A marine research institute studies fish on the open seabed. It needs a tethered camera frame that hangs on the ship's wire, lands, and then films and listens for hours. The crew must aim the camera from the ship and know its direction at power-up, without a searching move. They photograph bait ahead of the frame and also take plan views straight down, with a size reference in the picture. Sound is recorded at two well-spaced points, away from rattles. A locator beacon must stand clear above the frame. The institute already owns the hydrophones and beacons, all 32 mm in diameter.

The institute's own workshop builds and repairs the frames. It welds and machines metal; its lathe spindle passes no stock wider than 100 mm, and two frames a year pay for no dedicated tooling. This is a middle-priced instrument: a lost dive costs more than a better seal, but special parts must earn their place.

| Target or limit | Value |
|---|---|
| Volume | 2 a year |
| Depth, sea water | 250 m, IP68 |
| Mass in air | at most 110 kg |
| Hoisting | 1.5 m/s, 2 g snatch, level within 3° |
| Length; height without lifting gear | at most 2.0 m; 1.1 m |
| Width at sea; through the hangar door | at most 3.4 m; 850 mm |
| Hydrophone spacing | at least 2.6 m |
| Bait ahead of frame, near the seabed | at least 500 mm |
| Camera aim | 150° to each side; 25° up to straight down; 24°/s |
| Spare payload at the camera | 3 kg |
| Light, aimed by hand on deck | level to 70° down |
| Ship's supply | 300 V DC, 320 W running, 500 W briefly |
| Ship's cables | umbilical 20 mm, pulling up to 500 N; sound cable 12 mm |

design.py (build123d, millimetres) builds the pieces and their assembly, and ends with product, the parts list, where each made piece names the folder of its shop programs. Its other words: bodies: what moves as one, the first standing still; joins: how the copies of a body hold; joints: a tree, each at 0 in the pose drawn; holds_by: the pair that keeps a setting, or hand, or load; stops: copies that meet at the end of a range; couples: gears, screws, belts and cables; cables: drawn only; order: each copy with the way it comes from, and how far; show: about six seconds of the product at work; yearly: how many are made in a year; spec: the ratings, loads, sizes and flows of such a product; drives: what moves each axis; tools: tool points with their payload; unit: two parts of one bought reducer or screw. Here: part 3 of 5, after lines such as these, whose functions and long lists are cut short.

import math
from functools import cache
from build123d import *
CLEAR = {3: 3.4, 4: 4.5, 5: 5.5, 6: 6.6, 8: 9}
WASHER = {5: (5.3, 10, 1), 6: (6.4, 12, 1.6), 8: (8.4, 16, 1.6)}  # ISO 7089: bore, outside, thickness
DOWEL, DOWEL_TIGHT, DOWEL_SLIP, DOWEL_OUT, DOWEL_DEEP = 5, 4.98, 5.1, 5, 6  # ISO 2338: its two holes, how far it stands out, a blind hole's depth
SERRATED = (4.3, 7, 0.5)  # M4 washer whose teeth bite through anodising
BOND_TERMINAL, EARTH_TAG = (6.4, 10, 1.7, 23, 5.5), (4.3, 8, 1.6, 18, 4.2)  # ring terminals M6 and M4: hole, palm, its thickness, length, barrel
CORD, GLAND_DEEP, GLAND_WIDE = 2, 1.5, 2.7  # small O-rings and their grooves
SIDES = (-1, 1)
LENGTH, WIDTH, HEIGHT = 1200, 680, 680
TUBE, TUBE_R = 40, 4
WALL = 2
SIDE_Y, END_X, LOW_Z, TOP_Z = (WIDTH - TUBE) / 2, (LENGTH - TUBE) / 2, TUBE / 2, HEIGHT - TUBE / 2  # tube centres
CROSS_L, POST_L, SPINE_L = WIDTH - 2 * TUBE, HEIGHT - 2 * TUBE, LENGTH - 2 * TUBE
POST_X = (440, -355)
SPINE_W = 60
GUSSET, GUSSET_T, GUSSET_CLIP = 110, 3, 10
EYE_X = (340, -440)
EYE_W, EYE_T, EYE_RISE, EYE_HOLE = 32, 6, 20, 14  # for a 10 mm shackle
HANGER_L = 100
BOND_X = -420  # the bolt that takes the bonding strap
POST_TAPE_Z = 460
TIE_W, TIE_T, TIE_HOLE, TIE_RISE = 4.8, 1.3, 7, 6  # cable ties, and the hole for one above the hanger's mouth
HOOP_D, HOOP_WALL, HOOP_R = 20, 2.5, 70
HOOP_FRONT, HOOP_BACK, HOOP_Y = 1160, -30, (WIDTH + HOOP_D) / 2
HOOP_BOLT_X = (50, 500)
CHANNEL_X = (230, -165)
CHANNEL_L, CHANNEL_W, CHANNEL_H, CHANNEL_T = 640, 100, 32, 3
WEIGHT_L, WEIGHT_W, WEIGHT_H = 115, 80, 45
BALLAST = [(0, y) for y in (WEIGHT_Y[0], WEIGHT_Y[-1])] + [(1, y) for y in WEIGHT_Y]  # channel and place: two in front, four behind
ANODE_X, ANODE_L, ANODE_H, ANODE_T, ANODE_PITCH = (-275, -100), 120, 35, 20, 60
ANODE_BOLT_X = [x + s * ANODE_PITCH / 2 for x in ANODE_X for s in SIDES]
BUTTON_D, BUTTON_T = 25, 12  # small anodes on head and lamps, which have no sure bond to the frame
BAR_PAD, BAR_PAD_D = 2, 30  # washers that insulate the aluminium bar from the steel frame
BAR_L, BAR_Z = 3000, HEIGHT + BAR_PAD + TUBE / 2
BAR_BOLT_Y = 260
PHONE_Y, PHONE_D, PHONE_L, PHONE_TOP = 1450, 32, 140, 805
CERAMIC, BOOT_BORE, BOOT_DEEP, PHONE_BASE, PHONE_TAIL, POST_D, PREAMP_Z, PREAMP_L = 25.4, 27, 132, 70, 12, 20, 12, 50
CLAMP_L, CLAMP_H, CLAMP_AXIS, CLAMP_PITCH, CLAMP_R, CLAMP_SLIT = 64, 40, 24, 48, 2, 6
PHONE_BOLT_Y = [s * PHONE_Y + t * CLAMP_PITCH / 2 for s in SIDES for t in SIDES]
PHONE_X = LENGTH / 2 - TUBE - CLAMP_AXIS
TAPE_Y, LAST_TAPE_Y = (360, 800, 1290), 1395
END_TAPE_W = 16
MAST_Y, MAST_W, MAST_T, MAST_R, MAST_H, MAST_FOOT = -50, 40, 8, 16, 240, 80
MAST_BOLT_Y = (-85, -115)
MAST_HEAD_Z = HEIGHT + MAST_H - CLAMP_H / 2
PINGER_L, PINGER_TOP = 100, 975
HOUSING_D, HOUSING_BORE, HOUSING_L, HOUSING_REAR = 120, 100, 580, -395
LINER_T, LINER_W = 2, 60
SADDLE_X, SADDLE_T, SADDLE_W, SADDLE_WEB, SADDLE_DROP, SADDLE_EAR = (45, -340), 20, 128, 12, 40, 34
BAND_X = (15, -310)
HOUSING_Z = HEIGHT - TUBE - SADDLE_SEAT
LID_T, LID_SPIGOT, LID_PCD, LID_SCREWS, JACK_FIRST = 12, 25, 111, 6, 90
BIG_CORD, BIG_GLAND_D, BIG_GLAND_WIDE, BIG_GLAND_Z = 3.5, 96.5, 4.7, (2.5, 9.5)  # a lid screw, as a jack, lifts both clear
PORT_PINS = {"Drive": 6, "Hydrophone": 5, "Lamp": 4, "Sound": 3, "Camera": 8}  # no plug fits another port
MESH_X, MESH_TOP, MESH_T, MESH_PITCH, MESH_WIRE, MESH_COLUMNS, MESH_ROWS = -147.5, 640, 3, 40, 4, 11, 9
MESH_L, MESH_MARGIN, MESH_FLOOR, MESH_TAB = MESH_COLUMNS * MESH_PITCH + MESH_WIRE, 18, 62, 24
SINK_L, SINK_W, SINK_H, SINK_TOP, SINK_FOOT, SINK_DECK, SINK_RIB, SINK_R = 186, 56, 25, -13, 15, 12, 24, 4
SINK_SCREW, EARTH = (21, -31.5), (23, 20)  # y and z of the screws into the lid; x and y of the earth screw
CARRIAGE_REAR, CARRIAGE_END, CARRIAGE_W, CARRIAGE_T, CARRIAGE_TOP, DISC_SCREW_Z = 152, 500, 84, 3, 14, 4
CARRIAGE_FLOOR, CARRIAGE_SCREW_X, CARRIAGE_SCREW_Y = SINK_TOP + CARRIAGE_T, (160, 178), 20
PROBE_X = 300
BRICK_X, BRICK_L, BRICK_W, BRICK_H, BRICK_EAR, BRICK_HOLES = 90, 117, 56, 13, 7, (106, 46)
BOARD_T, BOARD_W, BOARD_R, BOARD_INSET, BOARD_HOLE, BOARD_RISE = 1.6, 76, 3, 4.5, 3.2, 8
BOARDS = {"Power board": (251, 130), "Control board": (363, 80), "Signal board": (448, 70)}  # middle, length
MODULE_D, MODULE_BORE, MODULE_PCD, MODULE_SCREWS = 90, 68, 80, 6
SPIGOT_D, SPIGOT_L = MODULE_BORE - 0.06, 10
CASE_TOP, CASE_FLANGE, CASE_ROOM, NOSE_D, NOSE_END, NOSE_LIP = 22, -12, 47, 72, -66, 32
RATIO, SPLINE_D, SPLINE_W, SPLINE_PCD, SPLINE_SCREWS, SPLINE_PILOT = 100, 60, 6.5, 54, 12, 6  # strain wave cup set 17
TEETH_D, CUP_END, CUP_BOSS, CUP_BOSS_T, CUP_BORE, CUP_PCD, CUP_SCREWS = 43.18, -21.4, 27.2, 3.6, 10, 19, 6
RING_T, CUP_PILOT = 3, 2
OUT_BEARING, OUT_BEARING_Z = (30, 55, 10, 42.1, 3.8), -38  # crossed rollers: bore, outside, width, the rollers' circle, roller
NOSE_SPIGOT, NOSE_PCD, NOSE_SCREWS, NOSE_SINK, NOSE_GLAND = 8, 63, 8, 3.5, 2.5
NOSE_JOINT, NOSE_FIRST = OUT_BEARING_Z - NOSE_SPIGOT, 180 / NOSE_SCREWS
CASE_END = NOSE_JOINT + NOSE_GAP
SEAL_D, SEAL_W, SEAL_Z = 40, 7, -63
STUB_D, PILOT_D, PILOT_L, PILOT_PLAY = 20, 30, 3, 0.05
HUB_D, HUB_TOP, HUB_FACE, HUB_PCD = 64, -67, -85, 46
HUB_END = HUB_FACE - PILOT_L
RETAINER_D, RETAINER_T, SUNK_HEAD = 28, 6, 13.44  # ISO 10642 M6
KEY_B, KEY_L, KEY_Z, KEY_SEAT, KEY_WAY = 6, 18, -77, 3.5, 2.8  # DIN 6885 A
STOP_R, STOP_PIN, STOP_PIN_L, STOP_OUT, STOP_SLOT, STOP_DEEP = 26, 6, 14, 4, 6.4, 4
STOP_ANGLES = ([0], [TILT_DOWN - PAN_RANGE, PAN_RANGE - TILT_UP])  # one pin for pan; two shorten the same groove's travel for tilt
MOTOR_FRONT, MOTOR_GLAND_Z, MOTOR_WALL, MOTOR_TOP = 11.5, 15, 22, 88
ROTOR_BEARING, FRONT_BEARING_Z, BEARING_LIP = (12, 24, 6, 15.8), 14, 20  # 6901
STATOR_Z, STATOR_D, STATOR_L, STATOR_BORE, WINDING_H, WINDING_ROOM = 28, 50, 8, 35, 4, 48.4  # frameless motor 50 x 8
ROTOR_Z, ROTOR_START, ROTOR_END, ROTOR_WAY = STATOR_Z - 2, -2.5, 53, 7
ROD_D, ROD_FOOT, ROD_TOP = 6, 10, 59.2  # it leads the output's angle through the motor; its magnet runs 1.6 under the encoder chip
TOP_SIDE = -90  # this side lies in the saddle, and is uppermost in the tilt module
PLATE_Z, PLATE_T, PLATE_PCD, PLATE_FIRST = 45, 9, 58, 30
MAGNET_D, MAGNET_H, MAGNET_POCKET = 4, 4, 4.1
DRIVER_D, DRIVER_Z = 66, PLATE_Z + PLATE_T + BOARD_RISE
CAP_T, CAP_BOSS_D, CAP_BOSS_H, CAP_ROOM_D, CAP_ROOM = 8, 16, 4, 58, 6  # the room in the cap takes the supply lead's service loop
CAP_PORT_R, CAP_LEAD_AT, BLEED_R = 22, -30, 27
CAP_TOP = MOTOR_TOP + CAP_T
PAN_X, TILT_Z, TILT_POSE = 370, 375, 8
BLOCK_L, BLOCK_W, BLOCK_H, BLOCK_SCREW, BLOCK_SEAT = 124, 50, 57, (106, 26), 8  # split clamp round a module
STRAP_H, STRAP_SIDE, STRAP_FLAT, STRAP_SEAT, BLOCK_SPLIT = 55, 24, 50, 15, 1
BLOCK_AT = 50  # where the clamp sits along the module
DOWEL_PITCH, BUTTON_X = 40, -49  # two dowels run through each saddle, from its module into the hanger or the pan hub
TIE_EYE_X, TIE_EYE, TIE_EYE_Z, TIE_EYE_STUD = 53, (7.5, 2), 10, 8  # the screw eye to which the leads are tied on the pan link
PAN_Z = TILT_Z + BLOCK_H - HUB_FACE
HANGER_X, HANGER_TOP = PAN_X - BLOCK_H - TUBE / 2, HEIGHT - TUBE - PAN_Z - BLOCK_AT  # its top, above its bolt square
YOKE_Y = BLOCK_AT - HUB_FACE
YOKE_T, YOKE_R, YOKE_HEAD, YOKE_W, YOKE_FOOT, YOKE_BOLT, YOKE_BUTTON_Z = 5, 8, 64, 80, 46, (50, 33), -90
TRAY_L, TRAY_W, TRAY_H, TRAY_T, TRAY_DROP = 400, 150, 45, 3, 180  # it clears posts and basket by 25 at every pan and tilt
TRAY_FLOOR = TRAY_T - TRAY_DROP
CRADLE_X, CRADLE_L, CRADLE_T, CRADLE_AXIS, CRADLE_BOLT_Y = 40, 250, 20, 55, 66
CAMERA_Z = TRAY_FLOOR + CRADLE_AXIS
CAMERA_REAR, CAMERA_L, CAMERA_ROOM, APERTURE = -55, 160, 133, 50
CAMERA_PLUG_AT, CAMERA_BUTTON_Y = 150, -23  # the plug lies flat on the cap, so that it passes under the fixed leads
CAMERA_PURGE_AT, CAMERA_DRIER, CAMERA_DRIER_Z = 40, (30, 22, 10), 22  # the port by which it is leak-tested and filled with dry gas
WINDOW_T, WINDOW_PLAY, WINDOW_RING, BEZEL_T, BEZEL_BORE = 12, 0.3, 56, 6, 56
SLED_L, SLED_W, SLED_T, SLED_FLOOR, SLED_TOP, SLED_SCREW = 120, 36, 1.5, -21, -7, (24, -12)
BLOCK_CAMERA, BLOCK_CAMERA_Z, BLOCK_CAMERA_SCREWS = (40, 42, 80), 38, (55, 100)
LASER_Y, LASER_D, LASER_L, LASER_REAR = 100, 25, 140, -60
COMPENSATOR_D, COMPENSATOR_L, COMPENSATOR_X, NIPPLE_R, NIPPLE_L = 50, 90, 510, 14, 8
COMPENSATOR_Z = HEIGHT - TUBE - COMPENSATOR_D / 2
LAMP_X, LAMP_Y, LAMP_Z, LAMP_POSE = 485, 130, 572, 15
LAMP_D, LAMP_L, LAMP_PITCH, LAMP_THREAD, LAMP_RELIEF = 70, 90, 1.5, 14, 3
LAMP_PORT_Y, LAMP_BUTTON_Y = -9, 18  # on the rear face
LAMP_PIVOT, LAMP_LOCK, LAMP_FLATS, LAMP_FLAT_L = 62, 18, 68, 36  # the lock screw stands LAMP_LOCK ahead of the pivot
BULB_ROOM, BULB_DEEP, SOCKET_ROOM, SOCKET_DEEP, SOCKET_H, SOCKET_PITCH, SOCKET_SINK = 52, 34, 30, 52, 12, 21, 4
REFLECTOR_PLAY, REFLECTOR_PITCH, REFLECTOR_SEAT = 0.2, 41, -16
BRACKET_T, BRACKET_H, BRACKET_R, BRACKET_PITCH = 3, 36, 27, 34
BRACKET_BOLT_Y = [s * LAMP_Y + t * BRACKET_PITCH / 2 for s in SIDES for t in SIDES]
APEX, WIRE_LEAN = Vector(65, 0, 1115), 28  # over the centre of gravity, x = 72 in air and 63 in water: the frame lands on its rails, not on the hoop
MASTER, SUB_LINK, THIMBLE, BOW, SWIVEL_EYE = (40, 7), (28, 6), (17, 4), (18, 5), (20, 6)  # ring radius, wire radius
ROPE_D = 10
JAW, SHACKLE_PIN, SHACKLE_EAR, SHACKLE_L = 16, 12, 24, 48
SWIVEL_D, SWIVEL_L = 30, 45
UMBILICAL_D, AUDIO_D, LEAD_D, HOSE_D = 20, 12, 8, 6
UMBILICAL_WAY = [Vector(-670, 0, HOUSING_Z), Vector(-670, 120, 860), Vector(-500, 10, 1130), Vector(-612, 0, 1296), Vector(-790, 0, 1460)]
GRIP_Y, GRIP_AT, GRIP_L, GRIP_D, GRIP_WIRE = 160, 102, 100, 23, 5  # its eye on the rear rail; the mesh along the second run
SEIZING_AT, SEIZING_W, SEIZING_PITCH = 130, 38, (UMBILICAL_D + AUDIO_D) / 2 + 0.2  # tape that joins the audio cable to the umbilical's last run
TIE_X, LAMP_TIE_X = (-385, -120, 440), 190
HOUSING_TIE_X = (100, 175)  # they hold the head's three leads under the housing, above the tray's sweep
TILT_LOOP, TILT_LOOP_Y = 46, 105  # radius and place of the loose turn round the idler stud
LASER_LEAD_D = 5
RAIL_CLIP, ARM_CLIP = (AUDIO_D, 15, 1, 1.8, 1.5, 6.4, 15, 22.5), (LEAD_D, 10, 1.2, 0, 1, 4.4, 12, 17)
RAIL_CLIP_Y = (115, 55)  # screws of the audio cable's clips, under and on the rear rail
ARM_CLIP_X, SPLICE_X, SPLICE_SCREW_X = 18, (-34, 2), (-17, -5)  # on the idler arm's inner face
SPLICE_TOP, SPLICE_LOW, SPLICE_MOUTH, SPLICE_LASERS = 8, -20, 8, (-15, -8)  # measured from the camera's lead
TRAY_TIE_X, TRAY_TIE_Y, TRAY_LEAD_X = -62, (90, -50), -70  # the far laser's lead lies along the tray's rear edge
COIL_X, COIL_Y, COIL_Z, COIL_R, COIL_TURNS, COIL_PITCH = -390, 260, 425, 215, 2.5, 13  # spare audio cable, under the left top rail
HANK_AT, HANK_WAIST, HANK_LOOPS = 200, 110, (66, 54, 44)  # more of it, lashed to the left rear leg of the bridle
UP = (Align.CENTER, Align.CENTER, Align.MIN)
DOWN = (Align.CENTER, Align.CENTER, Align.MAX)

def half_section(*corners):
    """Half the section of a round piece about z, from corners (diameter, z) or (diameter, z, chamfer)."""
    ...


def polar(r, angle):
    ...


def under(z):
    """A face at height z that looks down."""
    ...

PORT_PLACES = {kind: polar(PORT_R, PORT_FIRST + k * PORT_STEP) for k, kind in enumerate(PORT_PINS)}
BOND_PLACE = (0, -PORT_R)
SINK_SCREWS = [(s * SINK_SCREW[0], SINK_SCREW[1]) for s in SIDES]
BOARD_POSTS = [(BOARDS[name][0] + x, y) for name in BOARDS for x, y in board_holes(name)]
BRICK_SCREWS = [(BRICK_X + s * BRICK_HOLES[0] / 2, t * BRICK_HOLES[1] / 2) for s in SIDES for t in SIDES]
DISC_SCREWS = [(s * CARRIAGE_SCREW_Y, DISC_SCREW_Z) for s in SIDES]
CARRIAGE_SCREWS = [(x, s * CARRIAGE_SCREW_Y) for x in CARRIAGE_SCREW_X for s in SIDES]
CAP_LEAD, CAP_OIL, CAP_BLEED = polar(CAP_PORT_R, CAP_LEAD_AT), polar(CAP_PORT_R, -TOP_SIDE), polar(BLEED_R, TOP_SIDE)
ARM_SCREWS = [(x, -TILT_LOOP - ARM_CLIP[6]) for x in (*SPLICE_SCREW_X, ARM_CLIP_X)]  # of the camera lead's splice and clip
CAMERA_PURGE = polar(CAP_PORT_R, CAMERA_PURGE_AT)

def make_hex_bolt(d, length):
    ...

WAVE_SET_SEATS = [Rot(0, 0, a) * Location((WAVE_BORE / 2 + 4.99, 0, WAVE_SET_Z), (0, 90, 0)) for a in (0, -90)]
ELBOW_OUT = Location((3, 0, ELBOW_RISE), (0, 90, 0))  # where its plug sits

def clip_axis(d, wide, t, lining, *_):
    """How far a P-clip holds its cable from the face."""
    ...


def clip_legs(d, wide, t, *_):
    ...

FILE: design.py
def make_splice():
    """The moulded fork of the camera's lead. It lies on z = 0; the lead comes from +x, and leaves toward -x beside those of the lasers."""
    (rear, front), axis = SPLICE_X, clip_axis(*ARM_CLIP)
    with BuildPart() as splice:
        with BuildSketch():
            with Locations(((rear + front) / 2, (SPLICE_TOP + SPLICE_LOW) / 2)):
                RectangleRounded(front - rear, SPLICE_TOP - SPLICE_LOW, 2)
            with Locations(*[(x, z + TILT_LOOP) for x, z in ARM_SCREWS[:2]]):
                Circle(CLEAR[4] / 2, mode=Mode.SUBTRACT)
        extrude(amount=2 * axis)
        with Locations(Location((front, 0, axis), (0, 90, 0)), Location((rear, 0, axis), (0, -90, 0))):
            Hole(LEAD_D / 2, SPLICE_MOUTH)
        with Locations(*[Location((rear, y, axis), (0, -90, 0)) for y in SPLICE_LASERS]):
            Hole(LASER_LEAD_D / 2, SPLICE_MOUTH)
    return splice.part


def make_screw_eye():
    with BuildPart() as eye:
        Cylinder(5 / 2, TIE_EYE_STUD, align=DOWN)
        Cylinder(5, 3, align=UP)
        with Locations((0, 0, TIE_EYE_Z)):
            Torus(*TIE_EYE, rotation=(0, 90, 0))
    return eye.part


def make_cable_grip(thimble):
    """A wire stocking along z, whose leg ends in a thimble at that place. It is drawn as a plain sleeve."""
    start = Vector(thimble.position.X, thimble.position.Y).normalized() * GRIP_D / 2 + Vector(0, 0, GRIP_WIRE)
    leg = (thimble * Pos(-THIMBLE[0], 0)).position - start
    with BuildPart() as grip:
        Cylinder(GRIP_D / 2, GRIP_L, align=UP)
        with Locations(Plane(start, z_dir=leg)):
            Cylinder(GRIP_WIRE / 2, leg.length, align=UP)
        with Locations(thimble):
            Torus(*THIMBLE)
        Hole(UMBILICAL_D / 2)
    return grip.part


@cache
def make_link(radius, wire):
    with BuildPart() as link:
        Torus(radius, wire)
    return link.part


def make_bridle_leg(length):
    """Rope between two thimble eyes whose centres lie on x, `length` apart."""
    with BuildPart() as leg:
        with Locations((0, 0), (length, 0)):
            Torus(*THIMBLE)
        with Locations(Location((length / 2, 0), (0, 90, 0))):
            Cylinder(ROPE_D / 2, length - 2 * THIMBLE[0] - 2)
        with Locations(*[Location((x, 0), (0, 90, 0)) for x in (THIMBLE[0] + 22, length - THIMBLE[0] - 22)]):
            Cylinder(8, 32)  # ferrules
    return leg.part


def make_shackle():
    """The pin lies along z, and the bow points to +x."""
    centre, ear = SHACKLE_L - BOW[0], JAW / 2 + BOW[1]
    with BuildPart() as shackle:
        with BuildLine(Plane.XZ) as path:
            bow = CenterArc((centre, 0), BOW[0], -105, 210)
            Line(bow @ 0, bow @ 0 - (bow % 0) * 17)
            Line(bow @ 1, bow @ 1 + (bow % 1) * 17)
        way = path.wire()
        with BuildSketch(Plane(way @ 0, z_dir=way % 0)):
            Circle(BOW[1] - 0.05)
        sweep(path=way)
        with Locations((0, 0, ear), (0, 0, -ear)):
            Cylinder(SHACKLE_EAR / 2, 2 * BOW[1])
        Hole(SHACKLE_PIN / 2)
    return shackle.part


def make_shackle_pin():
    half = JAW / 2 + 2 * BOW[1]
    with BuildPart() as pin:
        revolve(half_section((0, -half - 1), (SHACKLE_PIN, -half - 1, 1), (SHACKLE_PIN, half), (18, half), (18, half + 3), (0, half + 3)), Axis.Z)
        with Locations((0, 0, half + 3)):
            Box(16, 5, 13, align=UP)
    return pin.part


def make_swivel_body():
    """Its eye lies about the origin; the barrel points to +z."""
    with BuildPart() as body:
        Torus(*SWIVEL_EYE, rotation=(0, 90, 0))
        with Locations((0, 0, SWIVEL_EYE[0] - 2)):
            Cylinder(SWIVEL_D / 2, SWIVEL_L, align=UP)
        with Locations((0, 0, SWIVEL_EYE[0] - 2 + SWIVEL_L)):
            Hole(7.05, 30)
    return body.part


def make_swivel_eye():
    """z = 0 lies on the barrel's top."""
    with BuildPart() as eye:
        Cylinder(7, 29, align=DOWN)
        Cylinder(12, 10, align=UP)
        with Locations((0, 0, SWIVEL_EYE[0] + 8)):
            Torus(*SWIVEL_EYE, rotation=(90, 0, 0))
    return eye.part


# ================================================================ where every copy stands
ALONG_Y, FLIP = Rot(0, 0, 90), Rot(180, 0, 0)
FORWARD = Plane((0, 0, 0), x_dir=(0, 1, 0), z_dir=(1, 0, 0)).location  # z to the front, y up
ACROSS = Plane.XZ.location  # z to -y, y up


def lift(z):
    return Pos(0, 0, z)


def facing(point, way):
    """A place whose z looks that way."""
    return Plane(point, z_dir=way).location


def ring_of(frames, pcd, count, first=0, seat=Location()):
    return [f * Rot(0, 0, first + 360 * k / count) * Pos(pcd / 2, 0) * seat for f in frames for k in range(count)]


def on(frames, *places):
    return [f * p for f in frames for p in places]


HOUSING = Pos(HOUSING_REAR, 0, HOUSING_Z) * FORWARD
REAR_LID, FRONT_LID = HOUSING * Rot(0, 180, 0), HOUSING * lift(HOUSING_L)
PORT_SEATS = {kind: REAR_LID * Pos(x, y, LID_T) for kind, (x, y) in PORT_PLACES.items()}
LID_SEATS = ring_of([REAR_LID, FRONT_LID], LID_PCD, LID_SCREWS, seat=lift(LID_T))
BONDS = [REAR_LID * Pos(*BOND_PLACE, LID_T) * Rot(0, 0, -90), Plane((BOND_X, SPINE_W / 2, TOP_Z), x_dir=(0, 0, -1), z_dir=(0, 1, 0)).location]
CARRIAGE = Pos(HOUSING_REAR + LID_SPIGOT, 0, HOUSING_Z)
SINK, DECK = CARRIAGE * lift(SINK_TOP), CARRIAGE * lift(CARRIAGE_FLOOR)
EARTH_SEAT = SINK * Pos(*EARTH) * Rot(0, 0, -90)
BOARD_AT = {name: DECK * Pos(x, 0, BOARD_RISE) for name, (x, _) in BOARDS.items()}

PAN, TILT = Pos(PAN_X, 0, PAN_Z) * Rot(0, 0, TOP_SIDE), Pos(PAN_X, -BLOCK_AT, TILT_Z) * Rot(-90, 0, 0)
MODULES, OUTPUTS = [PAN, TILT], [PAN, TILT * Rot(0, 0, TILT_POSE)]
BLOCKS = [Plane((PAN_X, 0, PAN_Z + BLOCK_AT), x_dir=(0, 1, 0), z_dir=(-1, 0, 0)).location, Pos(PAN_X, 0, TILT_Z)]
ELBOWS = on(MODULES, Pos(*CAP_LEAD, CAP_TOP) * Rot(0, 0, CAP_LEAD_AT))
HEAD = Pos(PAN_X, 0, TILT_Z) * Rot(0, TILT_POSE, 0)
ARMS = [HEAD * Rot(0, 0, a) * Pos(0, YOKE_Y) for a in (180, 0)]
BUSH = ARMS[1] * Rot(-90, 0, 0)
ARM_FACE = ARMS[1] * lift(-TILT_LOOP) * ACROSS  # under the camera's lead, on the idler arm's inner face
ARM_CLIP_AT = ARM_FACE * Pos(ARM_CLIP_X, 0) * Rot(0, 0, -90)
CAMERA = HEAD * Pos(CAMERA_REAR, 0, CAMERA_Z) * FORWARD
CRADLES = [HEAD * Pos(s * CRADLE_X, 0, CAMERA_Z) * FORWARD for s in SIDES]
CAMERA_CAP, SLED = CAMERA * Rot(0, 180, 0), CAMERA * lift(SPIGOT_L)
LAMPS = [Pos(LAMP_X, s * LAMP_Y, LAMP_Z) * Rot(0, LAMP_POSE, 0) * FORWARD * lift(LAMP_PIVOT) for s in SIDES]
PIVOTS = on(LAMPS, *[Location((s * LAMP_FLATS / 2, 0, z - LAMP_PIVOT), (0, s * 90, 0)) for z in (0, LAMP_LOCK) for s in SIDES])
SENSORS = [*(Pos(PHONE_X, s * PHONE_Y, BAR_Z) * ALONG_Y for s in SIDES), Pos(-END_X, MAST_Y + CLAMP_AXIS, MAST_HEAD_Z)]
PHONES = [Pos(PHONE_X, s * PHONE_Y, PHONE_TOP - PHONE_L) for s in SIDES]
CAMERA_ELBOW = CAMERA_CAP * lift(CAP_T) * Rot(0, 0, CAMERA_PLUG_AT)
LAMP_SEATS = [PORT_SEATS["Lamp"], *on(LAMPS, Pos(0, LAMP_PORT_Y) * under(-LAMP_L))]
BUTTONS = [*on(BLOCKS, Pos(BUTTON_X, 0, BLOCK_H)), ARMS[0] * Location((0, YOKE_T, YOKE_BUTTON_Z), (-90, 0, 0)), CAMERA_CAP * Pos(0, CAMERA_BUTTON_Y, CAP_T),
           *on(LAMPS, Pos(0, LAMP_BUTTON_Y) * under(-LAMP_L))]
CORNERS = [(-1, -1), (1, -1), (1, 1), (-1, 1)]


def taut(a, b):
    """The distance between the centres of two linked rings (radius, wire) that are pulled apart."""
    return a[0] - a[1] + b[0] - b[1]


def shackled(hole, start):
    """For a leg that comes from `start` to an eye's hole: the places of the eye, the shackle and the leg's thimble."""
    way = (hole - start).normalized()
    level = way.cross(Vector(0, 0, 1)).normalized()
    pin = hole - way * (EYE_HOLE - SHACKLE_PIN) / 2
    thimble = pin - way * (SHACKLE_L - BOW[0] + taut(BOW, THIMBLE) - 0.45)
    return [Plane(at, x_dir=x, z_dir=level).location for at, x in ((hole, Vector(0, 0, 1).cross(level)), (pin, -way), (thimble, way))]


def bridle(x):
    """The sub-link of the two legs that lead to the eyes at x, the legs' length, and the places of legs, shackles and eyes."""
    down = (Vector(x, 0, HEIGHT + EYE_RISE) - APEX).normalized()
    centre, normal = APEX + down * taut(MASTER, SUB_LINK), down.cross(Vector(0, 1, 0))
    eyes, shackles, thimbles = map(list, zip(*[shackled(Vector(x, s * SIDE_Y, HEIGHT + EYE_RISE), centre) for s in SIDES]))
    spans = [thimble.position - centre for thimble in thimbles]
    squares = [(normal.cross(span).normalized(), span.cross(Vector(0, 0, 1)).normalized()) for span in spans]  # to the link, to the shackle
    legs = [Plane(centre + span.normalized() * taut(SUB_LINK, THIMBLE), x_dir=span, z_dir=a + b * math.copysign(1, a.dot(b))).location
            for span, (a, b) in zip(spans, squares)]
    return {"link": [Plane(centre, x_dir=down, z_dir=normal).location], "length": spans[0].length - taut(SUB_LINK, THIMBLE),
            "legs": legs, "shackles": shackles, "eyes": eyes}


FRONT_LEGS, REAR_LEGS = map(bridle, EYE_X)
GRIP = facing(UMBILICAL_WAY[1], UMBILICAL_WAY[2] - UMBILICAL_WAY[1]) * lift(GRIP_AT)
GRIP_EYE, GRIP_SHACKLE, GRIP_THIMBLE = shackled(Vector(-END_X, GRIP_Y, HEIGHT + EYE_RISE), GRIP.position)
SEIZING = Plane(UMBILICAL_WAY[3], x_dir=(0, -1, 0), z_dir=UMBILICAL_WAY[4] - UMBILICAL_WAY[3]).location * lift(SEIZING_AT)
HANGER_MOUTH = HEIGHT - TUBE - HANGER_L
TIE_EYE_AT = BLOCKS[1] * Pos(TIE_EYE_X, 0, BLOCK_H)


def sag(r):
    """How far from the middle of a hole of radius r a tie comes to lie."""
    return math.sqrt(r ** 2 - (TIE_W / 2) ** 2) - 0.12


BUNDLE_TIES = [Pos(HANGER_X - (TUBE - WALL) / 2, 0, HANGER_MOUTH + TIE_RISE - sag(TIE_HOLE / 2)) * ACROSS,
               TIE_EYE_AT * lift(TIE_EYE_Z + sag(TIE_EYE[0] - TIE_EYE[1])) * ACROSS * FLIP]
RAIL_CLIP_SEATS = [Plane((-END_X, y, z), x_dir=x, z_dir=(0, 0, s)).location  # about their screws
                   for y, z, x, s in zip(RAIL_CLIP_Y, (HEIGHT - TUBE, HEIGHT), ((-1, 0, 0), (0, 1, 0)), SIDES)]
RAIL_CLIPS = on(RAIL_CLIP_SEATS, Pos(-RAIL_CLIP[6], 0))
ROPE = REAR_LEGS["legs"][1]
ALONG_ROPE = (ROPE * Pos(1, 0)).position - ROPE.position
HANK = Plane(ROPE.position + ALONG_ROPE * HANK_AT, x_dir=ALONG_ROPE, z_dir=ALONG_ROPE.cross(Vector(-0.6, -0.1, -0.8))).location

# what the ties enclose, as discs (x, y, radius)
HOUSING_LEADS = [polar((HOUSING_D + LEAD_D) / 2 + 0.1, -90 + 7.5 * k) for k in (-1, 0, 1)]  # pan, camera, tilt
COIL_TOP = COIL_Z + polar(COIL_R, 22.5)[0]
COIL_STRANDS = [COIL_Y + COIL_PITCH * (k + 0.75) for k in (0, 1)]
STRAND, RAIL_CORNER, TIE_INSIDE = AUDIO_D / 2 + 0.1, TUBE / 2 - TUBE_R, TRAY_TIE_X - sag(TIE_HOLE / 2) - 0.1
HANK_LAYERS = [ROPE_D / 2 + STRAND * (2 * k + 1) for k in range(len(HANK_LOOPS))]
TIED = {
    "Housing tie": [(0, 0, HOUSING_D / 2), *[(x, y, LEAD_D / 2 + 0.1) for x, y in HOUSING_LEADS]],
    "Coil tie": [*[(s * RAIL_CORNER, t * RAIL_CORNER, TUBE_R) for s, t in ((1, -1), (1, 1), (-1, 1))],
                 *[(y - SIDE_Y, COIL_TOP - TOP_Z, STRAND) for y in COIL_STRANDS]],
    "Hank tie": [(STRAND, HANK_LAYERS[0], STRAND), (STRAND, HANK_LAYERS[-1], STRAND), (-STRAND, HANK_LAYERS[-1], STRAND),
                 (-STRAND, HANK_LAYERS[0], STRAND), (0, 0, ROPE_D / 2)],
    "Tray tie": [(TRAY_LEAD_X, TRAY_T + LASER_LEAD_D / 2, LASER_LEAD_D / 2 + 0.1), (-TRAY_W / 2, TRAY_T, 0.1), (-TRAY_W / 2, 0, 0.1),
                 (TIE_INSIDE, 0, 0.1), (TIE_INSIDE, TRAY_T, 0.1)],
}
SWIVEL = Pos(APEX) * Rot(0, -WIRE_LEAN, 0) * lift(taut(MASTER, SWIVEL_EYE))
SWIVEL_TOP = SWIVEL * lift(SWIVEL_EYE[0] - 2 + SWIVEL_L)

# through bolts, each with a washer and a lock nut: thread, length, grip, seats of the heads
BOLTED = {
    "Hoop bolt": (6, 70, HOOP_D + TUBE, [facing((x, s * (HOOP_Y + HOOP_D / 2), LOW_Z), (0, s, 0)) for s in SIDES for x in HOOP_BOLT_X]),
    "Anode bolt": (6, 70, TUBE + ANODE_T, [facing((x, s * WIDTH / 2, LOW_Z), (0, s, 0)) for s in SIDES for x in ANODE_BOLT_X]),
    "Saddle bolt": (6, 150, SADDLE_W + 2 * MESH_T, [Pos(x, -SADDLE_W / 2 - MESH_T, TOP_Z) * ACROSS for x in SADDLE_X]),
    "Bond bolt": (6, 80, BOND_TERMINAL[2] + SPINE_W, [BONDS[1] * lift(BOND_TERMINAL[2])]),
    "Bracket bolt": (6, 55, TUBE + BRACKET_T, [Pos(LENGTH / 2, y, TOP_Z) * FORWARD for y in BRACKET_BOLT_Y]),
    "Mast bolt": (6, 60, MAST_T + TUBE, [Pos(-END_X, y, HEIGHT + MAST_T) for y in MAST_BOLT_Y]),
    "Rail clip screw": (6, 55, clip_legs(*RAIL_CLIP) + TUBE, on(RAIL_CLIP_SEATS, lift(clip_legs(*RAIL_CLIP)))),
    "Yoke bolt": (6, 20, YOKE_T + TRAY_T, on(ARMS, *[Pos(s * YOKE_BOLT[0] / 2, YOKE_BOLT[1], TRAY_FLOOR + YOKE_T) for s in SIDES])),
    "Crossbar bolt": (8, 100, 2 * (TUBE + BAR_PAD), [Pos(END_X, s * BAR_BOLT_Y, HEIGHT + TUBE + 2 * BAR_PAD) for s in SIDES]),
    "Hydrophone bolt": (5, 100, TUBE + 2 * CLAMP_AXIS, [Pos(LENGTH / 2, y, BAR_Z) * FORWARD for y in PHONE_BOLT_Y]),
    "Pinger bolt": (5, 65, MAST_T + 2 * CLAMP_AXIS, [Pos(s * CLAMP_PITCH / 2 - END_X, MAST_Y - MAST_T, MAST_HEAD_Z) * ACROSS for s in SIDES]),
    "Hanger screw": (5, 60, BLOCK_SEAT + TUBE, ring_of(BLOCKS[:1], HUB_PCD, 4, 45, under(BLOCK_H - BLOCK_SEAT))),
}


def far_seats(d, beyond=0):
    """Where the washers of that thread lie, or the nuts `beyond` them."""
    return [seat * under(-grip - beyond) for size, _, grip, seats in BOLTED.values() if size == d for seat in seats]


def along(bolt, deep):
    """Places on those bolts, so far under their heads."""
    return on(BOLTED[bolt][3], lift(-deep))


AT = {
    # welded frame
    "Bottom rail": [Pos(0, s * SIDE_Y, LOW_Z) for s in SIDES],
    "Top rail": [Pos(0, s * SIDE_Y, TOP_Z) * FLIP for s in SIDES],
    "Corner post": [Pos(t * END_X, s * SIDE_Y, HEIGHT / 2) * Rot(0, -90 * t, 0) for s in SIDES for t in SIDES],
    "Strut": [*(Pos(x, s * SIDE_Y, HEIGHT / 2) * Rot(0, -90, 0) for s in SIDES for x in POST_X),
              *(Pos(t * END_X, 0, LOW_Z) * ALONG_Y * FLIP for t in SIDES)],
    "Front rail": [Pos(END_X, 0, TOP_Z) * ALONG_Y * FLIP],
    "Rear rail": [Pos(-END_X, 0, TOP_Z) * ALONG_Y],
    "Spine": [Pos(0, 0, TOP_Z)],
    "Hanger": [Pos(HANGER_X, 0, PAN_Z + BLOCK_AT) * Rot(0, -90, 0)],
    "Small sleeve": along("Hanger screw", BLOCK_SEAT + TUBE / 2),
    "Middle sleeve": [*along("Hoop bolt", HOOP_D + TUBE / 2), *along("Anode bolt", TUBE / 2), *along("Bracket bolt", TUBE / 2),
                      *along("Mast bolt", MAST_T + TUBE / 2), *on(RAIL_CLIP_SEATS, lift(-TUBE / 2))],
    "Long sleeve": [*along("Saddle bolt", MESH_T + SADDLE_W / 2), *along("Bond bolt", BOND_TERMINAL[2] + SPINE_W / 2)],
    "Large sleeve": along("Crossbar bolt", 1.5 * TUBE + 2 * BAR_PAD),
    "Gusset": [Pos(t * SPINE_L / 2, s * CROSS_L / 2, z - TUBE_R - GUSSET_T) * Rot(0, 0, 90 * k)
               for z in (TUBE, HEIGHT) for k, (t, s) in enumerate(CORNERS)],
    "Lifting eye": FRONT_LEGS["eyes"] + REAR_LEGS["eyes"] + [GRIP_EYE],
    "Ballast channel": [Pos(x, 0, TUBE) * ALONG_Y for x in CHANNEL_X],
    # on the frame
    "Ballast weight": [Pos(CHANNEL_X[k], y, TUBE + CHANNEL_T + WEIGHT_H / 2) * ALONG_Y for k, y in BALLAST],
    "Ballast band": [Pos(CHANNEL_X[k], y, TUBE) * ACROSS for k, y in BALLAST],
    "Hoop": [lift(LOW_Z)],
    "Anode": [Pos(x, s * CROSS_L / 2, LOW_Z) * Rot(90 * s, 0, 0) for s in SIDES for x in ANODE_X],
    "Post tape": [Pos(POST_X[1], s * SIDE_Y, POST_TAPE_Z) for s in SIDES],
    "Umbilical tape": [SEIZING],
    "Crossbar": [Pos(END_X, 0, BAR_Z) * ALONG_Y],
    "Small spacer": along("Hydrophone bolt", TUBE),
    "Large spacer": along("Crossbar bolt", TUBE + BAR_PAD),
    "Insulating washer": [*along("Crossbar bolt", TUBE + 2 * BAR_PAD), *along("Crossbar bolt", BAR_PAD)],
    "Lead tape": [Pos(END_X, s * y, BAR_Z) * ACROSS for s in SIDES for y in TAPE_Y],
    "Last tape": [Pos(END_X, s * LAST_TAPE_Y, BAR_Z) * ACROSS for s in SIDES],
    "End tape": [Pos(END_X, s * (BAR_L - END_TAPE_W) / 2, BAR_Z) * ACROSS for s in SIDES],
    "Mast": [Pos(-END_X, MAST_Y, HEIGHT)],
    "Sensor clamp": SENSORS,
    "Sensor sleeve": SENSORS,
    "Hydrophone boot": PHONES,
    "Hydrophone base": PHONES,
    "Hydrophone post": on(PHONES, lift(PREAMP_Z + PREAMP_L)),
    "Hydrophone ceramic": on(PHONES, lift(PHONE_BASE), lift(PHONE_BASE + CERAMIC + 2)),
    "Hydrophone preamplifier": on(PHONES, lift(PREAMP_Z)),
    "Pinger": [SENSORS[2] * lift(PINGER_TOP - MAST_HEAD_Z)],
    "Depth logger": [Pos(-END_X, MAST_Y - MAST_T, MAST_HEAD_Z) * ACROSS],
    # main housing
    "Housing saddle": [Pos(x, 0, HOUSING_Z) * FORWARD for x in SADDLE_X],
    "Housing liner": [Pos((x + band - LINER_W) / 2, 0, HOUSING_Z) * FORWARD for x, band in zip(SADDLE_X, BAND_X)],
    "Housing band": [Pos(x, 0, TOP_Z) * FORWARD for x in BAND_X],
    "Basket side": [Pos(MESH_X, 0, MESH_TOP) * Rot(0, 0, a) * Pos(0, -SADDLE_W / 2 - MESH_T) for a in (0, 180)],
    "Basket end": [Pos(MESH_X + s * (MESH_L - MESH_WIRE) / 2, 0, HOUSING_Z) * FORWARD for s in SIDES],
    "Housing tube": [HOUSING],
    "Rear lid": [REAR_LID],
    "Front lid": [FRONT_LID],
    "Lid O-ring": on([REAR_LID, FRONT_LID], *[lift(-z - BIG_GLAND_WIDE / 2) for z in BIG_GLAND_Z]),
    "Serrated washer": [*LID_SEATS, EARTH_SEAT * lift(EARTH_TAG[2])],
    "Lid screw": on(LID_SEATS, lift(SERRATED[2])),
    "Bond terminal": BONDS,
    "Bond screw": [BONDS[0] * lift(BOND_TERMINAL[2])],
    "Screw plug": [*on(MODULES, Pos(*CAP_BLEED, CAP_TOP)), FRONT_LID * lift(LID_T), CAMERA_CAP * Pos(*CAMERA_PURGE, CAP_T)],
    "Umbilical bulkhead": [REAR_LID * lift(LID_T)],
    "Umbilical plug": [REAR_LID * lift(LID_T)],
    **{f"{kind} {half}": [PORT_SEATS[kind]] for kind in ("Hydrophone", "Sound") for half in ("bulkhead", "plug")},
    "Lamp bulkhead": LAMP_SEATS,
    "Lamp plug": LAMP_SEATS,
    "Drive bulkhead": [PORT_SEATS["Drive"]],
    "Drive plug": [PORT_SEATS["Drive"], *on(ELBOWS, ELBOW_OUT)],
    "Camera bulkhead": [PORT_SEATS["Camera"]],
    "Camera plug": [PORT_SEATS["Camera"], CAMERA_ELBOW * ELBOW_OUT],
    "Heat sink": [CARRIAGE],
    "Sink screw": [CARRIAGE * Pos(SINK_FOOT, y, z) * FORWARD for y, z in SINK_SCREWS],
    "Carriage": [CARRIAGE],
    "Carriage disc": [CARRIAGE * Pos(CARRIAGE_END, 0) * FORWARD],
    "Carriage screw": [DECK * Pos(x, y) for x, y in CARRIAGE_SCREWS],
    "Disc screw": [CARRIAGE * facing((CARRIAGE_END - CARRIAGE_T, y, z), (-1, 0, 0)) for y, z in DISC_SCREWS],
    "Converter": [SINK * Pos(BRICK_X, 0)],
    "Converter screw": [SINK * Pos(x, y, BRICK_EAR) for x, y in BRICK_SCREWS],
    "Earth tag": [EARTH_SEAT],
    "Earth screw": [EARTH_SEAT * lift(EARTH_TAG[2] + SERRATED[2])],
    "Board standoff": [DECK * Pos(x, y) for x, y in BOARD_POSTS],
    **{name: [place] for name, place in BOARD_AT.items()},
    "Board screw": [DECK * Pos(x, y, BOARD_RISE + BOARD_T) for x, y in BOARD_POSTS],
    "Leak probe": [DECK * Pos(PROBE_X, 0, -CARRIAGE_T)],
    "Desiccant": [DECK * Pos(BOARDS["Control board"][0], 0, -CARRIAGE_T)],
    # drive modules: pan, then tilt
    "Gear case": MODULES,
    "Nose dowel": on(MODULES, Pos(0, NOSE_PCD / 2, CASE_END - DOWEL_OUT)),
    "Nose cap": MODULES,
    "Nose O-ring": on(MODULES, lift(NOSE_JOINT + NOSE_GLAND + GLAND_WIDE / 2)),
    "Nose screw": ring_of(MODULES, NOSE_PCD, NOSE_SCREWS, NOSE_FIRST, under(NOSE_END + NOSE_SINK)),
    "Lip seal": on(MODULES, lift(SEAL_Z)),
    "Stop pin": [m * Rot(0, 0, a) * Pos(STOP_R, 0, NOSE_END - STOP_OUT) for m, angles in zip(MODULES, STOP_ANGLES) for a in angles],
    "Output outer ring": on(MODULES, lift(OUT_BEARING_Z)),
    "Output inner ring": on(OUTPUTS, lift(OUT_BEARING_Z)),
    "Shaft nut": on(OUTPUTS, under(OUT_BEARING_Z)),
    "Output shaft": OUTPUTS,
    "Encoder rod": OUTPUTS,
    "Encoder magnet": on(OUTPUTS, lift(ROD_TOP - MAGNET_H)),
    "Key": on(OUTPUTS, Location((STUB_D / 2 - KEY_SEAT, 0, KEY_Z), (0, 90, 0))),
    "Output hub": OUTPUTS,
    "Hub washer": on(OUTPUTS, under(HUB_END)),
    "Hub screw": on(OUTPUTS, under(HUB_END - RETAINER_T)),
    "Flexspline": OUTPUTS,
    "Cup ring": on(OUTPUTS, lift(CUP_END + CUP_BOSS_T)),
    "Cup screw": ring_of(OUTPUTS, CUP_PCD, CUP_SCREWS, seat=lift(CUP_END + CUP_BOSS_T + RING_T)),
    "Circular spline": MODULES,
    "Spline screw": ring_of(MODULES, SPLINE_PCD, SPLINE_SCREWS, seat=lift(SPLINE_W)),
    "Wave generator": MODULES,
    "Set screw": on(MODULES, *WAVE_SET_SEATS),
    "Shaft circlip": on(MODULES, under(0)),
    "Motor housing": MODULES,
    "Case screw": ring_of(MODULES, MODULE_PCD, MODULE_SCREWS, seat=under(CASE_FLANGE)),
    "Stator": on(MODULES, lift(STATOR_Z)),
    "Windings": on(MODULES, lift(STATOR_Z)),
    "Rotor": on(MODULES, lift(ROTOR_Z)),
    "Rotor shaft": MODULES,
    "Rotor outer ring": on(MODULES, lift(FRONT_BEARING_Z), lift(PLATE_Z)),
    "Rotor inner ring": on(MODULES, lift(FRONT_BEARING_Z), lift(PLATE_Z)),
    "Wave washer": on(MODULES, lift(PLATE_Z + ROTOR_BEARING[2])),
    "Bearing plate": on(MODULES, lift(PLATE_Z)),
    "Driver spacer": ring_of(MODULES, PLATE_PCD, 3, PLATE_FIRST, lift(PLATE_Z + PLATE_T)),
    "Driver board": on(MODULES, lift(DRIVER_Z)),
    "Driver screw": ring_of(MODULES, PLATE_PCD, 3, PLATE_FIRST, lift(DRIVER_Z + BOARD_T)),
    "Module cap": on(MODULES, lift(MOTOR_TOP)),
    "Spigot O-ring": [*on(MODULES, lift(MOTOR_GLAND_Z + GLAND_WIDE / 2), lift(MOTOR_TOP - SPIGOT_L + 3.3 + GLAND_WIDE / 2)),
                      CAMERA_CAP * lift(3.3 - SPIGOT_L + GLAND_WIDE / 2)],
    "Cap screw": ring_of([*on(MODULES, lift(CAP_TOP)), CAMERA_CAP * lift(CAP_T), CAMERA * lift(CAMERA_L + BEZEL_T)], MODULE_PCD, MODULE_SCREWS),
    "Elbow bulkhead": ELBOWS,
    "Oil elbow": [m * Pos(*CAP_OIL, CAP_TOP) * Rot(0, 0, a) for m, a in zip(MODULES, (-TOP_SIDE, 0))],
    # head
    "Module saddle": BLOCKS,
    "Saddle dowel": on(BLOCKS, *[Pos(0, s * DOWEL_PITCH / 2, MODULE_D / 2 - DOWEL_OUT) for s in SIDES]),
    "Module strap": BLOCKS,
    "Strap screw": on(BLOCKS, *[Pos(s * BLOCK_SCREW[0] / 2, t * BLOCK_SCREW[1] / 2) * under(-STRAP_SEAT) for s, t in CORNERS]),
    "Saddle screw": ring_of([BLOCKS[1] * under(BLOCK_H - BLOCK_SEAT), BUSH * lift(YOKE_T)], HUB_PCD, 4, 45),
    "Arm screw": ring_of([OUTPUTS[1] * under(HUB_FACE - YOKE_T)], HUB_PCD, 4, 45),
    "Screw eye": [TIE_EYE_AT],
    "Idler stud": [TILT * lift(CAP_TOP)],
    "Idler bush": [BUSH],
    "Yoke arm": ARMS,
    "Arm dowel": [ARMS[0] * Location((DOWEL_PITCH / 2, -DOWEL_OUT, 0), (-90, 0, 0))],
    "Button anode": BUTTONS,
    "Button screw": on(BUTTONS, lift(BUTTON_T)),
    "Camera tray": [HEAD * lift(-TRAY_DROP)],
    "Camera cradle": on(CRADLES, Rot(0, 0, 180)),
    "Cradle cap": CRADLES,
    "Cradle screw": [HEAD * Pos(s * CRADLE_X, t * CRADLE_BOLT_Y, CAMERA_Z + CRADLE_AXIS) for s, t in CORNERS],
    "Tray screw": [HEAD * Pos(s * CRADLE_X, t * CRADLE_BOLT_Y) * under(-TRAY_DROP) for s, t in CORNERS],
    "Camera body": [CAMERA],
    "Camera window": [CAMERA * lift(CAMERA_L - WINDOW_T)],
    "Window O-ring": [CAMERA * lift(CAMERA_L - WINDOW_T - GLAND_DEEP + CORD / 2)],
    "Camera bezel": [CAMERA * lift(CAMERA_L)],
    "Camera cap": [CAMERA_CAP],
    "Camera elbow": [CAMERA_ELBOW],
    "Camera sled": [SLED],
    "Sled screw": [SLED * Pos(s * SLED_SCREW[0] / 2, SLED_SCREW[1], SLED_T) for s in SIDES],
    "Camera block": [SLED],
    "Block screw": [SLED * Location((0, SLED_FLOOR - SLED_T, z), (90, 0, 0)) for z in BLOCK_CAMERA_SCREWS],
    "Camera desiccant": [SLED * Pos(0, SLED_FLOOR, CAMERA_DRIER_Z) * ACROSS],
    "Laser": [HEAD * Pos(LASER_REAR, s * LASER_Y, CAMERA_Z) * FORWARD for s in SIDES],
    "Compensator": [Pos(COMPENSATOR_X, 0, COMPENSATOR_Z) * FORWARD],
    "Compensator band": [Pos(COMPENSATOR_X, 0, TOP_Z) * FORWARD],
    # lamps
    "Lamp bracket": [Pos(END_X - TUBE / 2, s * LAMP_Y, TOP_Z) for s in SIDES],
    "Lamp body": LAMPS,
    "Reflector": LAMPS,
    "Reflector screw": ring_of(LAMPS, REFLECTOR_PITCH, 2, 90, lift(REFLECTOR_SEAT)),
    "Bulb socket": on(LAMPS, lift(-SOCKET_DEEP)),
    "Socket screw": ring_of(LAMPS, SOCKET_PITCH, 2, seat=under(SOCKET_SINK - SOCKET_DEEP)),
    "Bulb": on(LAMPS, lift(SOCKET_H - SOCKET_DEEP) * Rot(0, 0, 90)),
    "Glass O-ring": on(LAMPS, lift(CORD / 2 - GLAND_DEEP)),
    "Lamp glass": LAMPS,
    "Lamp guard": LAMPS,
    "Friction washer": on(PIVOTS, Location(), lift(WASHER[6][2] + BRACKET_T)),
    "Lamp screw": on(PIVOTS, lift(2 * WASHER[6][2] + BRACKET_T)),
    # bridle
    "Master link": [Pos(APEX) * ACROSS],
    "Sub-link": FRONT_LEGS["link"] + REAR_LEGS["link"],
    "Front leg": FRONT_LEGS["legs"],
    "Rear leg": REAR_LEGS["legs"],
    "Shackle": FRONT_LEGS["shackles"] + REAR_LEGS["shackles"],
    "Shackle pin": FRONT_LEGS["shackles"] + REAR_LEGS["shackles"] + [GRIP_SHACKLE],
    "Swivel body": [SWIVEL],
    "Swivel eye": [SWIVEL_TOP],
    # what holds the cables
    "Cable grip": [GRIP],
    "Grip shackle": [GRIP_SHACKLE],
    "Spine tie": [Pos(x, 0, TOP_Z) * FORWARD for x in TIE_X],
    "Lamp tie": [Pos(LAMP_TIE_X, 0, TOP_Z) * FORWARD],
    "Bundle tie": BUNDLE_TIES,
    "Housing tie": [Pos(x, 0, HOUSING_Z) * FORWARD for x in HOUSING_TIE_X],
    "Coil tie": [Pos(COIL_X, SIDE_Y, TOP_Z) * FORWARD],
    "Hank tie": [HANK * Pos(HANK_WAIST, 0) * FORWARD],
    "Tray tie": [HEAD * Pos(0, y, -TRAY_DROP) * ACROSS for y in TRAY_TIE_Y],
    "Rail clip": RAIL_CLIPS,
    "Rail clip lining": RAIL_CLIPS,
    "Arm clip": [ARM_CLIP_AT],
    "Arm clip screw": [ARM_CLIP_AT * Pos(ARM_CLIP[6], 0, clip_legs(*ARM_CLIP))],
    "Splice": [ARM_FACE],
    "Splice screw": [ARM_FACE * Pos(x, z + TILT_LOOP, 2 * clip_axis(*ARM_CLIP)) for x, z in ARM_SCREWS[:2]],
    # through bolts
    **{name: seats for name, (_, _, _, seats) in BOLTED.items()},
    **{f"Washer M{d}": far_seats(d) for d in WASHER},
    **{f"Lock nut M{d}": far_seats(d, WASHER[d][2]) for d in WASHER},
}


def placed(name, piece):
    return [place * piece for place in AT[name]]


def through_bolts(name):
    return placed(name, make_hex_bolt(*BOLTED[name][:2]))


# ================================================================ copies by name, joins, order of assembly
def copies(name, part=0, parts=1):
    """All copies of a piece, or one of `parts` equal shares of them."""
    each = len(AT[name]) // parts
    return [f"{name}-{k + 1}" for k in range(part * each, (part + 1) * each)]


def some(name, *numbers):
    return [f"{name}-{k}" for k in numbers]


def share(k, *names):
    """The copies in module or lamp k."""
    return [copy for name in names for copy in copies(name, k, 2)]


def place_of(copy):
    name, _, number = copy.rpartition("-")
    return AT[name][int(number) - 1]


def point(place, x=0, y=0, z=0):
    return [round(v, 3) for v in (place * Pos(x, y, z)).position]


def way(place, x=0, y=0, z=1):
    return [round(v, 6) for v in (place * Pos(x, y, z)).position - place.position]


def put(names, towards=None, travel=None, **more):
    step = {"put": [names] if isinstance(names, str) else names, **more}
    return {**step, "from": list(towards), "travel": travel} if towards else step


def fit(names, travel, sign=1):
    """Steps for screws, washers, rings and plugs, each of which comes along its own z."""
    by_way = {}
    for copy in names:
        by_way.setdefault(tuple(way(place_of(copy), z=sign)), []).append(copy)
    return [put(group, towards, travel) for towards, group in by_way.items()]


def far_side(bolt):
    """The washers and the nuts of a set of through bolts."""
    d, earlier = BOLTED[bolt][0], list(BOLTED)[:list(BOLTED).index(bolt)]
    first = sum(len(AT[name]) for name in earlier if BOLTED[name][0] == d)
    numbers = range(first + 1, first + len(AT[bolt]) + 1)
    return some(f"Washer M{d}", *numbers), some(f"Lock nut M{d}", *numbers)


def bolt_up(bolt):
    washers, nuts = far_side(bolt)
    return [*fit(copies(bolt), BOLTED[bolt][1] + 5), *fit(washers, 25), *fit(nuts, 25)]


def with_nuts(bolt):
    return sum(far_side(bolt), copies(bolt))


def group(name, steps):
    return {"group": name, "steps": steps}


ABOVE, BELOW, AHEAD, BEHIND = (0, 0, 1), (0, 0, -1), (1, 0, 0), (-1, 0, 0)
AXES = ("pan", "tilt")
SIDE_NAMES = ("right", "left")


def side_frame(k):
    """Welded flat on the bench."""
    out = (0, SIDES[k], 0)
    return group(f"{SIDE_NAMES[k]} side", [put(share(k, "Bottom rail")), put(share(k, "Corner post"), out, 60),
                                           put(some("Strut", 2 * k + 1, 2 * k + 2), out, 60), put(share(k, "Top rail"), out, 60)])


STOP_PINS = (some("Stop pin", 1), some("Stop pin", 2, 3))


def module(k):
    name, out, back = AXES[k], way(MODULES[k], z=-1), way(MODULES[k])
    bearing = lambda n: [f"Rotor {ring} ring-{2 * k + n}" for ring in ("inner", "outer")]
    return [
        group(f"{name} output", [put(share(k, "Output shaft")), put(share(k, "Output inner ring", "Output outer ring"), out, 65),
                                 *fit(share(k, "Shaft nut"), 55), *fit(share(k, "Encoder rod"), 15), *fit(share(k, "Encoder magnet"), 10)]),
        group(f"{name} nose", [put(share(k, "Nose cap")), put(STOP_PINS[k], out, 15), *fit(share(k, "Lip seal"), 30), *fit(share(k, "Nose O-ring"), 10)]),
        group(f"{name} rotor", [put(share(k, "Rotor shaft")), put(share(k, "Rotor"), back, 35), put(bearing(1), out, 25), put(bearing(2), back, 15)]),
        group(f"{name} motor", [put(share(k, "Motor housing")), put(share(k, "Stator", "Windings"), back, 70), put(f"@{name} rotor", back, 95),
                                *fit(share(k, "Wave washer"), 45), put(share(k, "Bearing plate"), back, 50),
                                *fit(share(k, "Driver spacer"), 40), *fit(share(k, "Driver board"), 35),
                                *fit(share(k, "Driver screw"), 55), put(share(k, "Wave generator"), out, 20), *fit(share(k, "Shaft circlip"), 10),
                                *fit(share(k, "Set screw"), 45), put(f"Spigot O-ring-{2 * k + 1}", out, 25)]),
        group(f"{name} cap", [put(share(k, "Module cap")), put(f"Spigot O-ring-{2 * k + 2}", out, 15), *fit(share(k, "Elbow bulkhead"), 20),
                              *fit(share(k, "Oil elbow"), 15), *fit([f"Screw plug-{k + 1}"], 15)]),
        group(f"{name} module", [put(share(k, "Gear case")), put(share(k, "Nose dowel"), out, 10), put(f"@{name} output", out, 110),
                                 put(f"@{name} nose", out, 55), *fit(share(k, "Nose screw"), 30), put(share(k, "Flexspline"), back, 85),
                                 *fit(share(k, "Cup ring"), 80), *fit(share(k, "Cup screw"), 90), put(share(k, "Circular spline"), back, 65),
                                 *fit(share(k, "Spline screw"), 35), put(f"@{name} motor", back, 65), *fit(share(k, "Case screw"), 50),
                                 put(f"@{name} cap", back, 20), *fit(copies("Cap screw", k, 4), 20), *fit(share(k, "Key"), 10),
                                 put(share(k, "Output hub"), out, 30), *fit(share(k, "Hub washer"), 10), *fit(share(k, "Hub screw"), 20)]),
    ]


def lamp(k):
    name, ahead = SIDE_NAMES[k], way(LAMPS[k])
    return [
        group(f"{name} reflector", [put(share(k, "Reflector")), *fit(share(k, "Bulb socket"), 10, -1), *fit(share(k, "Socket screw"), 20)]),
        group(f"{name} lamp", [put(share(k, "Lamp body")), *fit([f"Lamp bulkhead-{k + 2}"], 20), *button(k + 5), put(f"@{name} reflector", ahead, 60),
                               *fit(share(k, "Reflector screw"), 45), *fit(share(k, "Bulb"), 55), *fit(share(k, "Glass O-ring"), 10),
                               *fit(share(k, "Lamp glass"), 10), *fit(share(k, "Lamp guard"), 30), *fit(share(k, "Friction washer")[::2], 10)]),
    ]


def button(k):
    return [*fit([f"Button anode-{k}"], 10), *fit([f"Button screw-{k}"], 25)]


def saddle(k):
    return group(f"{AXES[k]} saddle", [put(share(k, "Module saddle")), *fit(share(k, "Saddle dowel"), 20), *button(k + 1),
                                       *fit(copies("Screw eye")[:k], 12)])


def hydrophone(k):
    return share(k, "Hydrophone boot", "Hydrophone base", "Hydrophone post", "Hydrophone ceramic", "Hydrophone preamplifier")


RIGGING = [copy for name in ("Master link", "Sub-link", "Front leg", "Rear leg", "Shackle", "Swivel body", "Swivel eye") for copy in copies(name)]
SIGHT = way(CAMERA)
ORDER = [
    side_frame(0), side_frame(1),
    put("@right side"), put([*some("Strut", 5, 6), "Front rail-1", "Rear rail-1"], (0, 1, 0), 40), put("@left side", (0, 1, 0), 40),
    put("Spine-1", ABOVE, 60), put("Hanger-1", BELOW, 30),
    *fit([*copies("Small sleeve"), *copies("Middle sleeve"), *copies("Large sleeve")], 45), *fit(copies("Long sleeve"), 65),
    put(copies("Gusset", 0, 2), ABOVE, 20), put(copies("Gusset", 1, 2), ABOVE, 20),
    put(copies("Lifting eye"), ABOVE, 20), put(copies("Ballast channel"), ABOVE, 40),
    put("Hoop-1", AHEAD, 650), *bolt_up("Hoop bolt"), *fit(copies("Anode"), 20), *bolt_up("Anode bolt"),
    put(copies("Ballast weight"), ABOVE, 60), put(copies("Ballast band"), in_place="wound"),
    # main housing
    group("carriage", [put("Carriage-1"), put("Carriage disc-1", AHEAD, 20), *fit(copies("Disc screw"), 18)]),
    group("electronics", [
        put("Rear lid-1"), *fit(["Umbilical bulkhead-1"], 25), *fit([f"{kind} bulkhead-1" for kind in PORT_PINS], 20),
        *fit(some("Lid O-ring", 1), 30, -1), *fit(some("Lid O-ring", 2), 30, -1), put("Heat sink-1", AHEAD, 20), *fit(copies("Sink screw"), 28),
        put("Converter-1", ABOVE, 30), *fit(copies("Converter screw"), 20),
        put("Earth tag-1", ABOVE, 10), *fit(copies("Serrated washer")[-1:], 10), *fit(["Earth screw-1"], 12),
        put("@carriage", ABOVE, 20), *fit(copies("Carriage screw"), 12),
        *fit(copies("Board standoff"), 10), put([f"{name}-1" for name in BOARDS], ABOVE, 20), *fit(copies("Board screw"), 10),
        put(["Leak probe-1", "Desiccant-1"], BELOW, 20)]),
    group("front lid", [put("Front lid-1"), *fit(some("Lid O-ring", 3), 30, -1), *fit(some("Lid O-ring", 4), 30, -1), *fit(["Screw plug-3"], 15)]),
    group("main housing", [put("Housing tube-1"), put("@electronics", BEHIND, 560), put("@front lid", AHEAD, 35),
                           *fit(copies("Serrated washer")[:-1], 10), *fit(copies("Lid screw"), 30), put(copies("Housing liner"), in_place="wound")]),
    put(copies("Housing saddle"), BELOW, 50), put("@main housing", BELOW, 60), put(copies("Housing band"), in_place="wound"),

    group("basket", [put("Basket side-1"), put(copies("Basket end"), (0, 1, 0), 80), put("Basket side-2", (0, 1, 0), 80)]),
    put("@basket", BELOW, 150), *bolt_up("Saddle bolt"), *fit(copies("Bond terminal"), 10), *fit(["Bond screw-1"], 15), *bolt_up("Bond bolt"),
    # pan-and-tilt head
    *module(0), *module(1), saddle(0), saddle(1),
    put("@pan saddle", AHEAD, 20), *bolt_up("Hanger screw"), put("@pan module", AHEAD, 60), put("Module strap-1", AHEAD, 60),
    *fit(share(0, "Strap screw"), 70),
    put("@tilt saddle", BELOW, 30), *fit(share(0, "Saddle screw"), 60), put("@tilt module", BELOW, 60), put("Module strap-2", BELOW, 60),
    *fit(share(1, "Strap screw"), 70), *fit(["Idler stud-1"], 15), *fit(["Idler bush-1"], 30),
    group("driven arm", [put("Yoke arm-1"), *fit(["Arm dowel-1"], 12), *button(3)]),
    put("@driven arm", (0, -1, 0), 20), *fit(copies("Arm screw"), 20), put("Yoke arm-2", (0, 1, 0), 20), *fit(share(1, "Saddle screw"), 20),
    group("camera insert", [put("Camera cap-1"), *fit(["Camera elbow-1"], 20), *button(4), put("Spigot O-ring-5", SIGHT, 15),
                            put("Camera sled-1", SIGHT, 10), *fit(copies("Sled screw"), 12),
                            put(["Camera block-1", "Camera desiccant-1"], way(HEAD), 30), *fit(copies("Block screw"), 10)]),
    group("camera", [put("Camera body-1"), *fit(["Window O-ring-1"], 20), *fit(["Camera window-1"], 20), *fit(["Camera bezel-1"], 10),
                     put("@camera insert", way(CAMERA_CAP), 150), *fit(copies("Cap screw", 1, 2), 20), *fit(["Screw plug-4"], 15)]),
    group("tray", [put("Camera tray-1"), put(copies("Camera cradle"), way(HEAD), 20), *fit(copies("Tray screw"), 25), put("@camera", way(HEAD), 60),
                   put(copies("Laser"), way(HEAD), 30), put(copies("Cradle cap"), way(HEAD), 60), *fit(copies("Cradle screw"), 75)]),
    put("@tray", way(HEAD, z=-1), 30), *bolt_up("Yoke bolt"),
    put("Compensator-1", BELOW, 30), put("Compensator band-1", in_place="wound"),
    # lamps
    put(copies("Lamp bracket"), BEHIND, 20), *bolt_up("Bracket bolt"), *lamp(0), *lamp(1),
    put("@right lamp", BELOW, 70), put("@left lamp", BELOW, 70), *fit(copies("Friction washer")[1::2], 10), *fit(copies("Lamp screw"), 20),
    # crossbar and mast
    group("crossbar", [put("Crossbar-1"), *fit(copies("Small spacer"), 45, -1)]),
    *fit(share(0, "Insulating washer"), 10), put("@crossbar", ABOVE, 20), *fit(copies("Large spacer"), 45), *fit(share(1, "Insulating washer"), 10),
